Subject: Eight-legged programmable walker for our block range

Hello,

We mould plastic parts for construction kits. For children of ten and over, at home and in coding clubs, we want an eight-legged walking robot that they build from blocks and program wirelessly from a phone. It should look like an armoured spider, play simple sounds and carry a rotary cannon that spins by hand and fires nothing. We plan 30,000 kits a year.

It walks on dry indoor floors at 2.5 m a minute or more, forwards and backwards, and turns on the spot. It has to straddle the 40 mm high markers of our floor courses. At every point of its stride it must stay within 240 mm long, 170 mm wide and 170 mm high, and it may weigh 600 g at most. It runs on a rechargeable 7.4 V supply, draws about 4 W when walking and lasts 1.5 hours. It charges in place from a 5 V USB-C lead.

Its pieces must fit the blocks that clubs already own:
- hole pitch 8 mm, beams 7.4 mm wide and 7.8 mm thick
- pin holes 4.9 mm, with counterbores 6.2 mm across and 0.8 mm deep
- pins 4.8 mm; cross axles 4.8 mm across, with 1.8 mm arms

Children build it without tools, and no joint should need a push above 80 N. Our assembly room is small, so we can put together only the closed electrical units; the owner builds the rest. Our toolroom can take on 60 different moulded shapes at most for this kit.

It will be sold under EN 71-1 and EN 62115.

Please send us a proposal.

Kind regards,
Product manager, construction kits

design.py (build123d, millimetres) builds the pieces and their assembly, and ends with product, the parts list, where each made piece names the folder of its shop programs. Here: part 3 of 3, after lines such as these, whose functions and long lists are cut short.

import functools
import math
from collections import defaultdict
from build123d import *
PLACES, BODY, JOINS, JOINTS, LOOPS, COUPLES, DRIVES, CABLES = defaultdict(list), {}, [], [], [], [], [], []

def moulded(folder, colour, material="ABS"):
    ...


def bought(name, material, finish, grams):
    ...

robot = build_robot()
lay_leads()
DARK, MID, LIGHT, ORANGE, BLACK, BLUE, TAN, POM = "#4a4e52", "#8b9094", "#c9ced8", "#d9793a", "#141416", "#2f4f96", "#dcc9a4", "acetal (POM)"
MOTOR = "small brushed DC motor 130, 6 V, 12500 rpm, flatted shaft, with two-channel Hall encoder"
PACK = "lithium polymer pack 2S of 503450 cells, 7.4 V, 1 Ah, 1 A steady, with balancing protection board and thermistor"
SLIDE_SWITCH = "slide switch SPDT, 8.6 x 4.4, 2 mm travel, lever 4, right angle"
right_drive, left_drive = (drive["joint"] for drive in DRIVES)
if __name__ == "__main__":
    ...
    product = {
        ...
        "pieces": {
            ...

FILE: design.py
            "Gear cover": moulded("gear_cover", DARK, "PA6"),
            "Ring gear": moulded("ring_gear", MID, POM),
            "Motor shell": moulded("motor_shell", MID),
            "Output carrier": moulded("output_carrier", ORANGE, POM),
            "Sun carrier": moulded("sun_carrier", "white", POM),
            "Sun gear": moulded("sun_gear", "white", POM),
            "Planet gear": moulded("planet_gear", "white", "PA6"),
            "Hub base": moulded("hub_base", DARK),
            "Hub lid": moulded("hub_lid", DARK),
            "Nose shell": moulded("nose_shell", "#a4a9b0"),
            "Nose cover": moulded("nose_cover", "#a4a9b0"),
            "Main board": {"folder": "main_board", "material": "FR4", "finish": "green"},
            "Sound board": {"folder": "sound_board", "material": "FR4", "finish": "green"},
            "Motor can": bought(MOTOR, "steel", "zinc steel", 17.6),
            "Motor shaft": bought(MOTOR, "steel", "steel", 1.5),
            "Motor grommet": bought("moulded-on strain relief of a 3.2 mm lead, for a 4.4 mm notch", "rubber", "black rubber", 0.1),
            "Grommet": bought("moulded-on strain relief of a 2.2 mm lead, for a 3.4 mm hole", "rubber", "black rubber", 0.05),
            "Long screw": {"bought": "TAPPING 2.2x19"},
            "Short screw": {"bought": "TAPPING 2.2x6.5"},
            **{f"Socket {n}": bought(f"PH series socket, top entry, {n} ways, 2 A", "PA6", "white plastic", n / 15) for n in (3, 6)},
            **{f"Plug {n}": bought(f"PH series keyed plug with moulded-on grip, {n} ways, 2 A", "PA6", "black plastic", n / 6) for n in (3, 6)},
            "Battery socket": bought("PH series socket, side entry, 3 ways, 2 A", "PA6", "white plastic", 0.2),
            "Battery plug": bought("PH series keyed plug, 3 ways, 2 A", "PA6", "white plastic", 0.15),
            "USB socket": bought("USB-C receptacle, 6 pins, 5 V 3 A", "steel", "steel", 0.7),
            "Switch body": bought(SLIDE_SWITCH, "steel", "zinc steel", 0.37),
            "Switch lever": bought(SLIDE_SWITCH, POM, "black plastic", 0.04),
            "Battery": bought(PACK, "cell in aluminium foil", "blue plastic", 40),
            "Foam tape": bought("double-sided foam tape 46 x 30 x 0.5", "foam", "white", 0.1),
        },
        "bodies": {body: [copy for copy, its in BODY.items() if its == body] for body in dict.fromkeys(["chassis", *BODY.values()])},
        "joins": JOINS,
        "joints": JOINTS,
        "loops": LOOPS,
        "couples": COUPLES,
        "drives": DRIVES,
        "balances": True,
        # Rails: VBAT 7.4 V, 0.55 A walking and 1.7 A stalled, from the pack on BT1 through the 1.1 A resettable fuse F1; VSW, the same behind
        # the transistor Q1; +3V3, 0.35 A peak, from the step-down converter U3 on VSW; VBUS 5 V, 0.6 A, from the USB socket J4 to the charger U4.
        # Right motor: bridge A of U2, fuse F2, port J1. Left motor: bridge B of U2, fuse F3, port J3. Pulsed to 6 V at most: 0.28 A running,
        # 1 A stalled. Pull-downs hold the bridges off until the processor runs, and U2 reports its faults on IO2.
        # Encoders: +3V3 and two channels each, in the motors' six-core leads; right on IO10 and IO18 of U1, left on IO19 and IO3. By them the
        # controller holds speed, distance and the half turn between the sides, whose count it keeps when off. It cuts a motor that gives no
        # count for 0.2 s; behind that, the speed loop takes a jammed motor to its full 1 A, which trips the 0.35 A resettable fuse.
        # Nose sounder: IO1 of U1 and +3V3, port J2, three cores. Pack and thermistor: BT1, three wires.
        # Stop: the power switch turns Q1 off, which cuts the bridges, both motors and the processor. There are no brakes.
        "cables": CABLES,
        "order": robot.steps,
        "show": [
            {"move": {right_drive: 180}, "seconds": 0.7},  # sets the sides half a turn apart, which keeps the body level
            {"move": {right_drive: 900, left_drive: 720}, "seconds": 2.5, "steady": True},  # walks ahead
            {"move": {right_drive: 1260, left_drive: 360}, "seconds": 1.3, "steady": True},  # turns on the spot
            {"move": {right_drive: 1620, left_drive: 720}, "seconds": 1.3, "steady": True},  # walks on
        ],
        "spec": {"grams": 500, "volts": 7.4, "watts": 4, "run_hours": 1.5},
    }
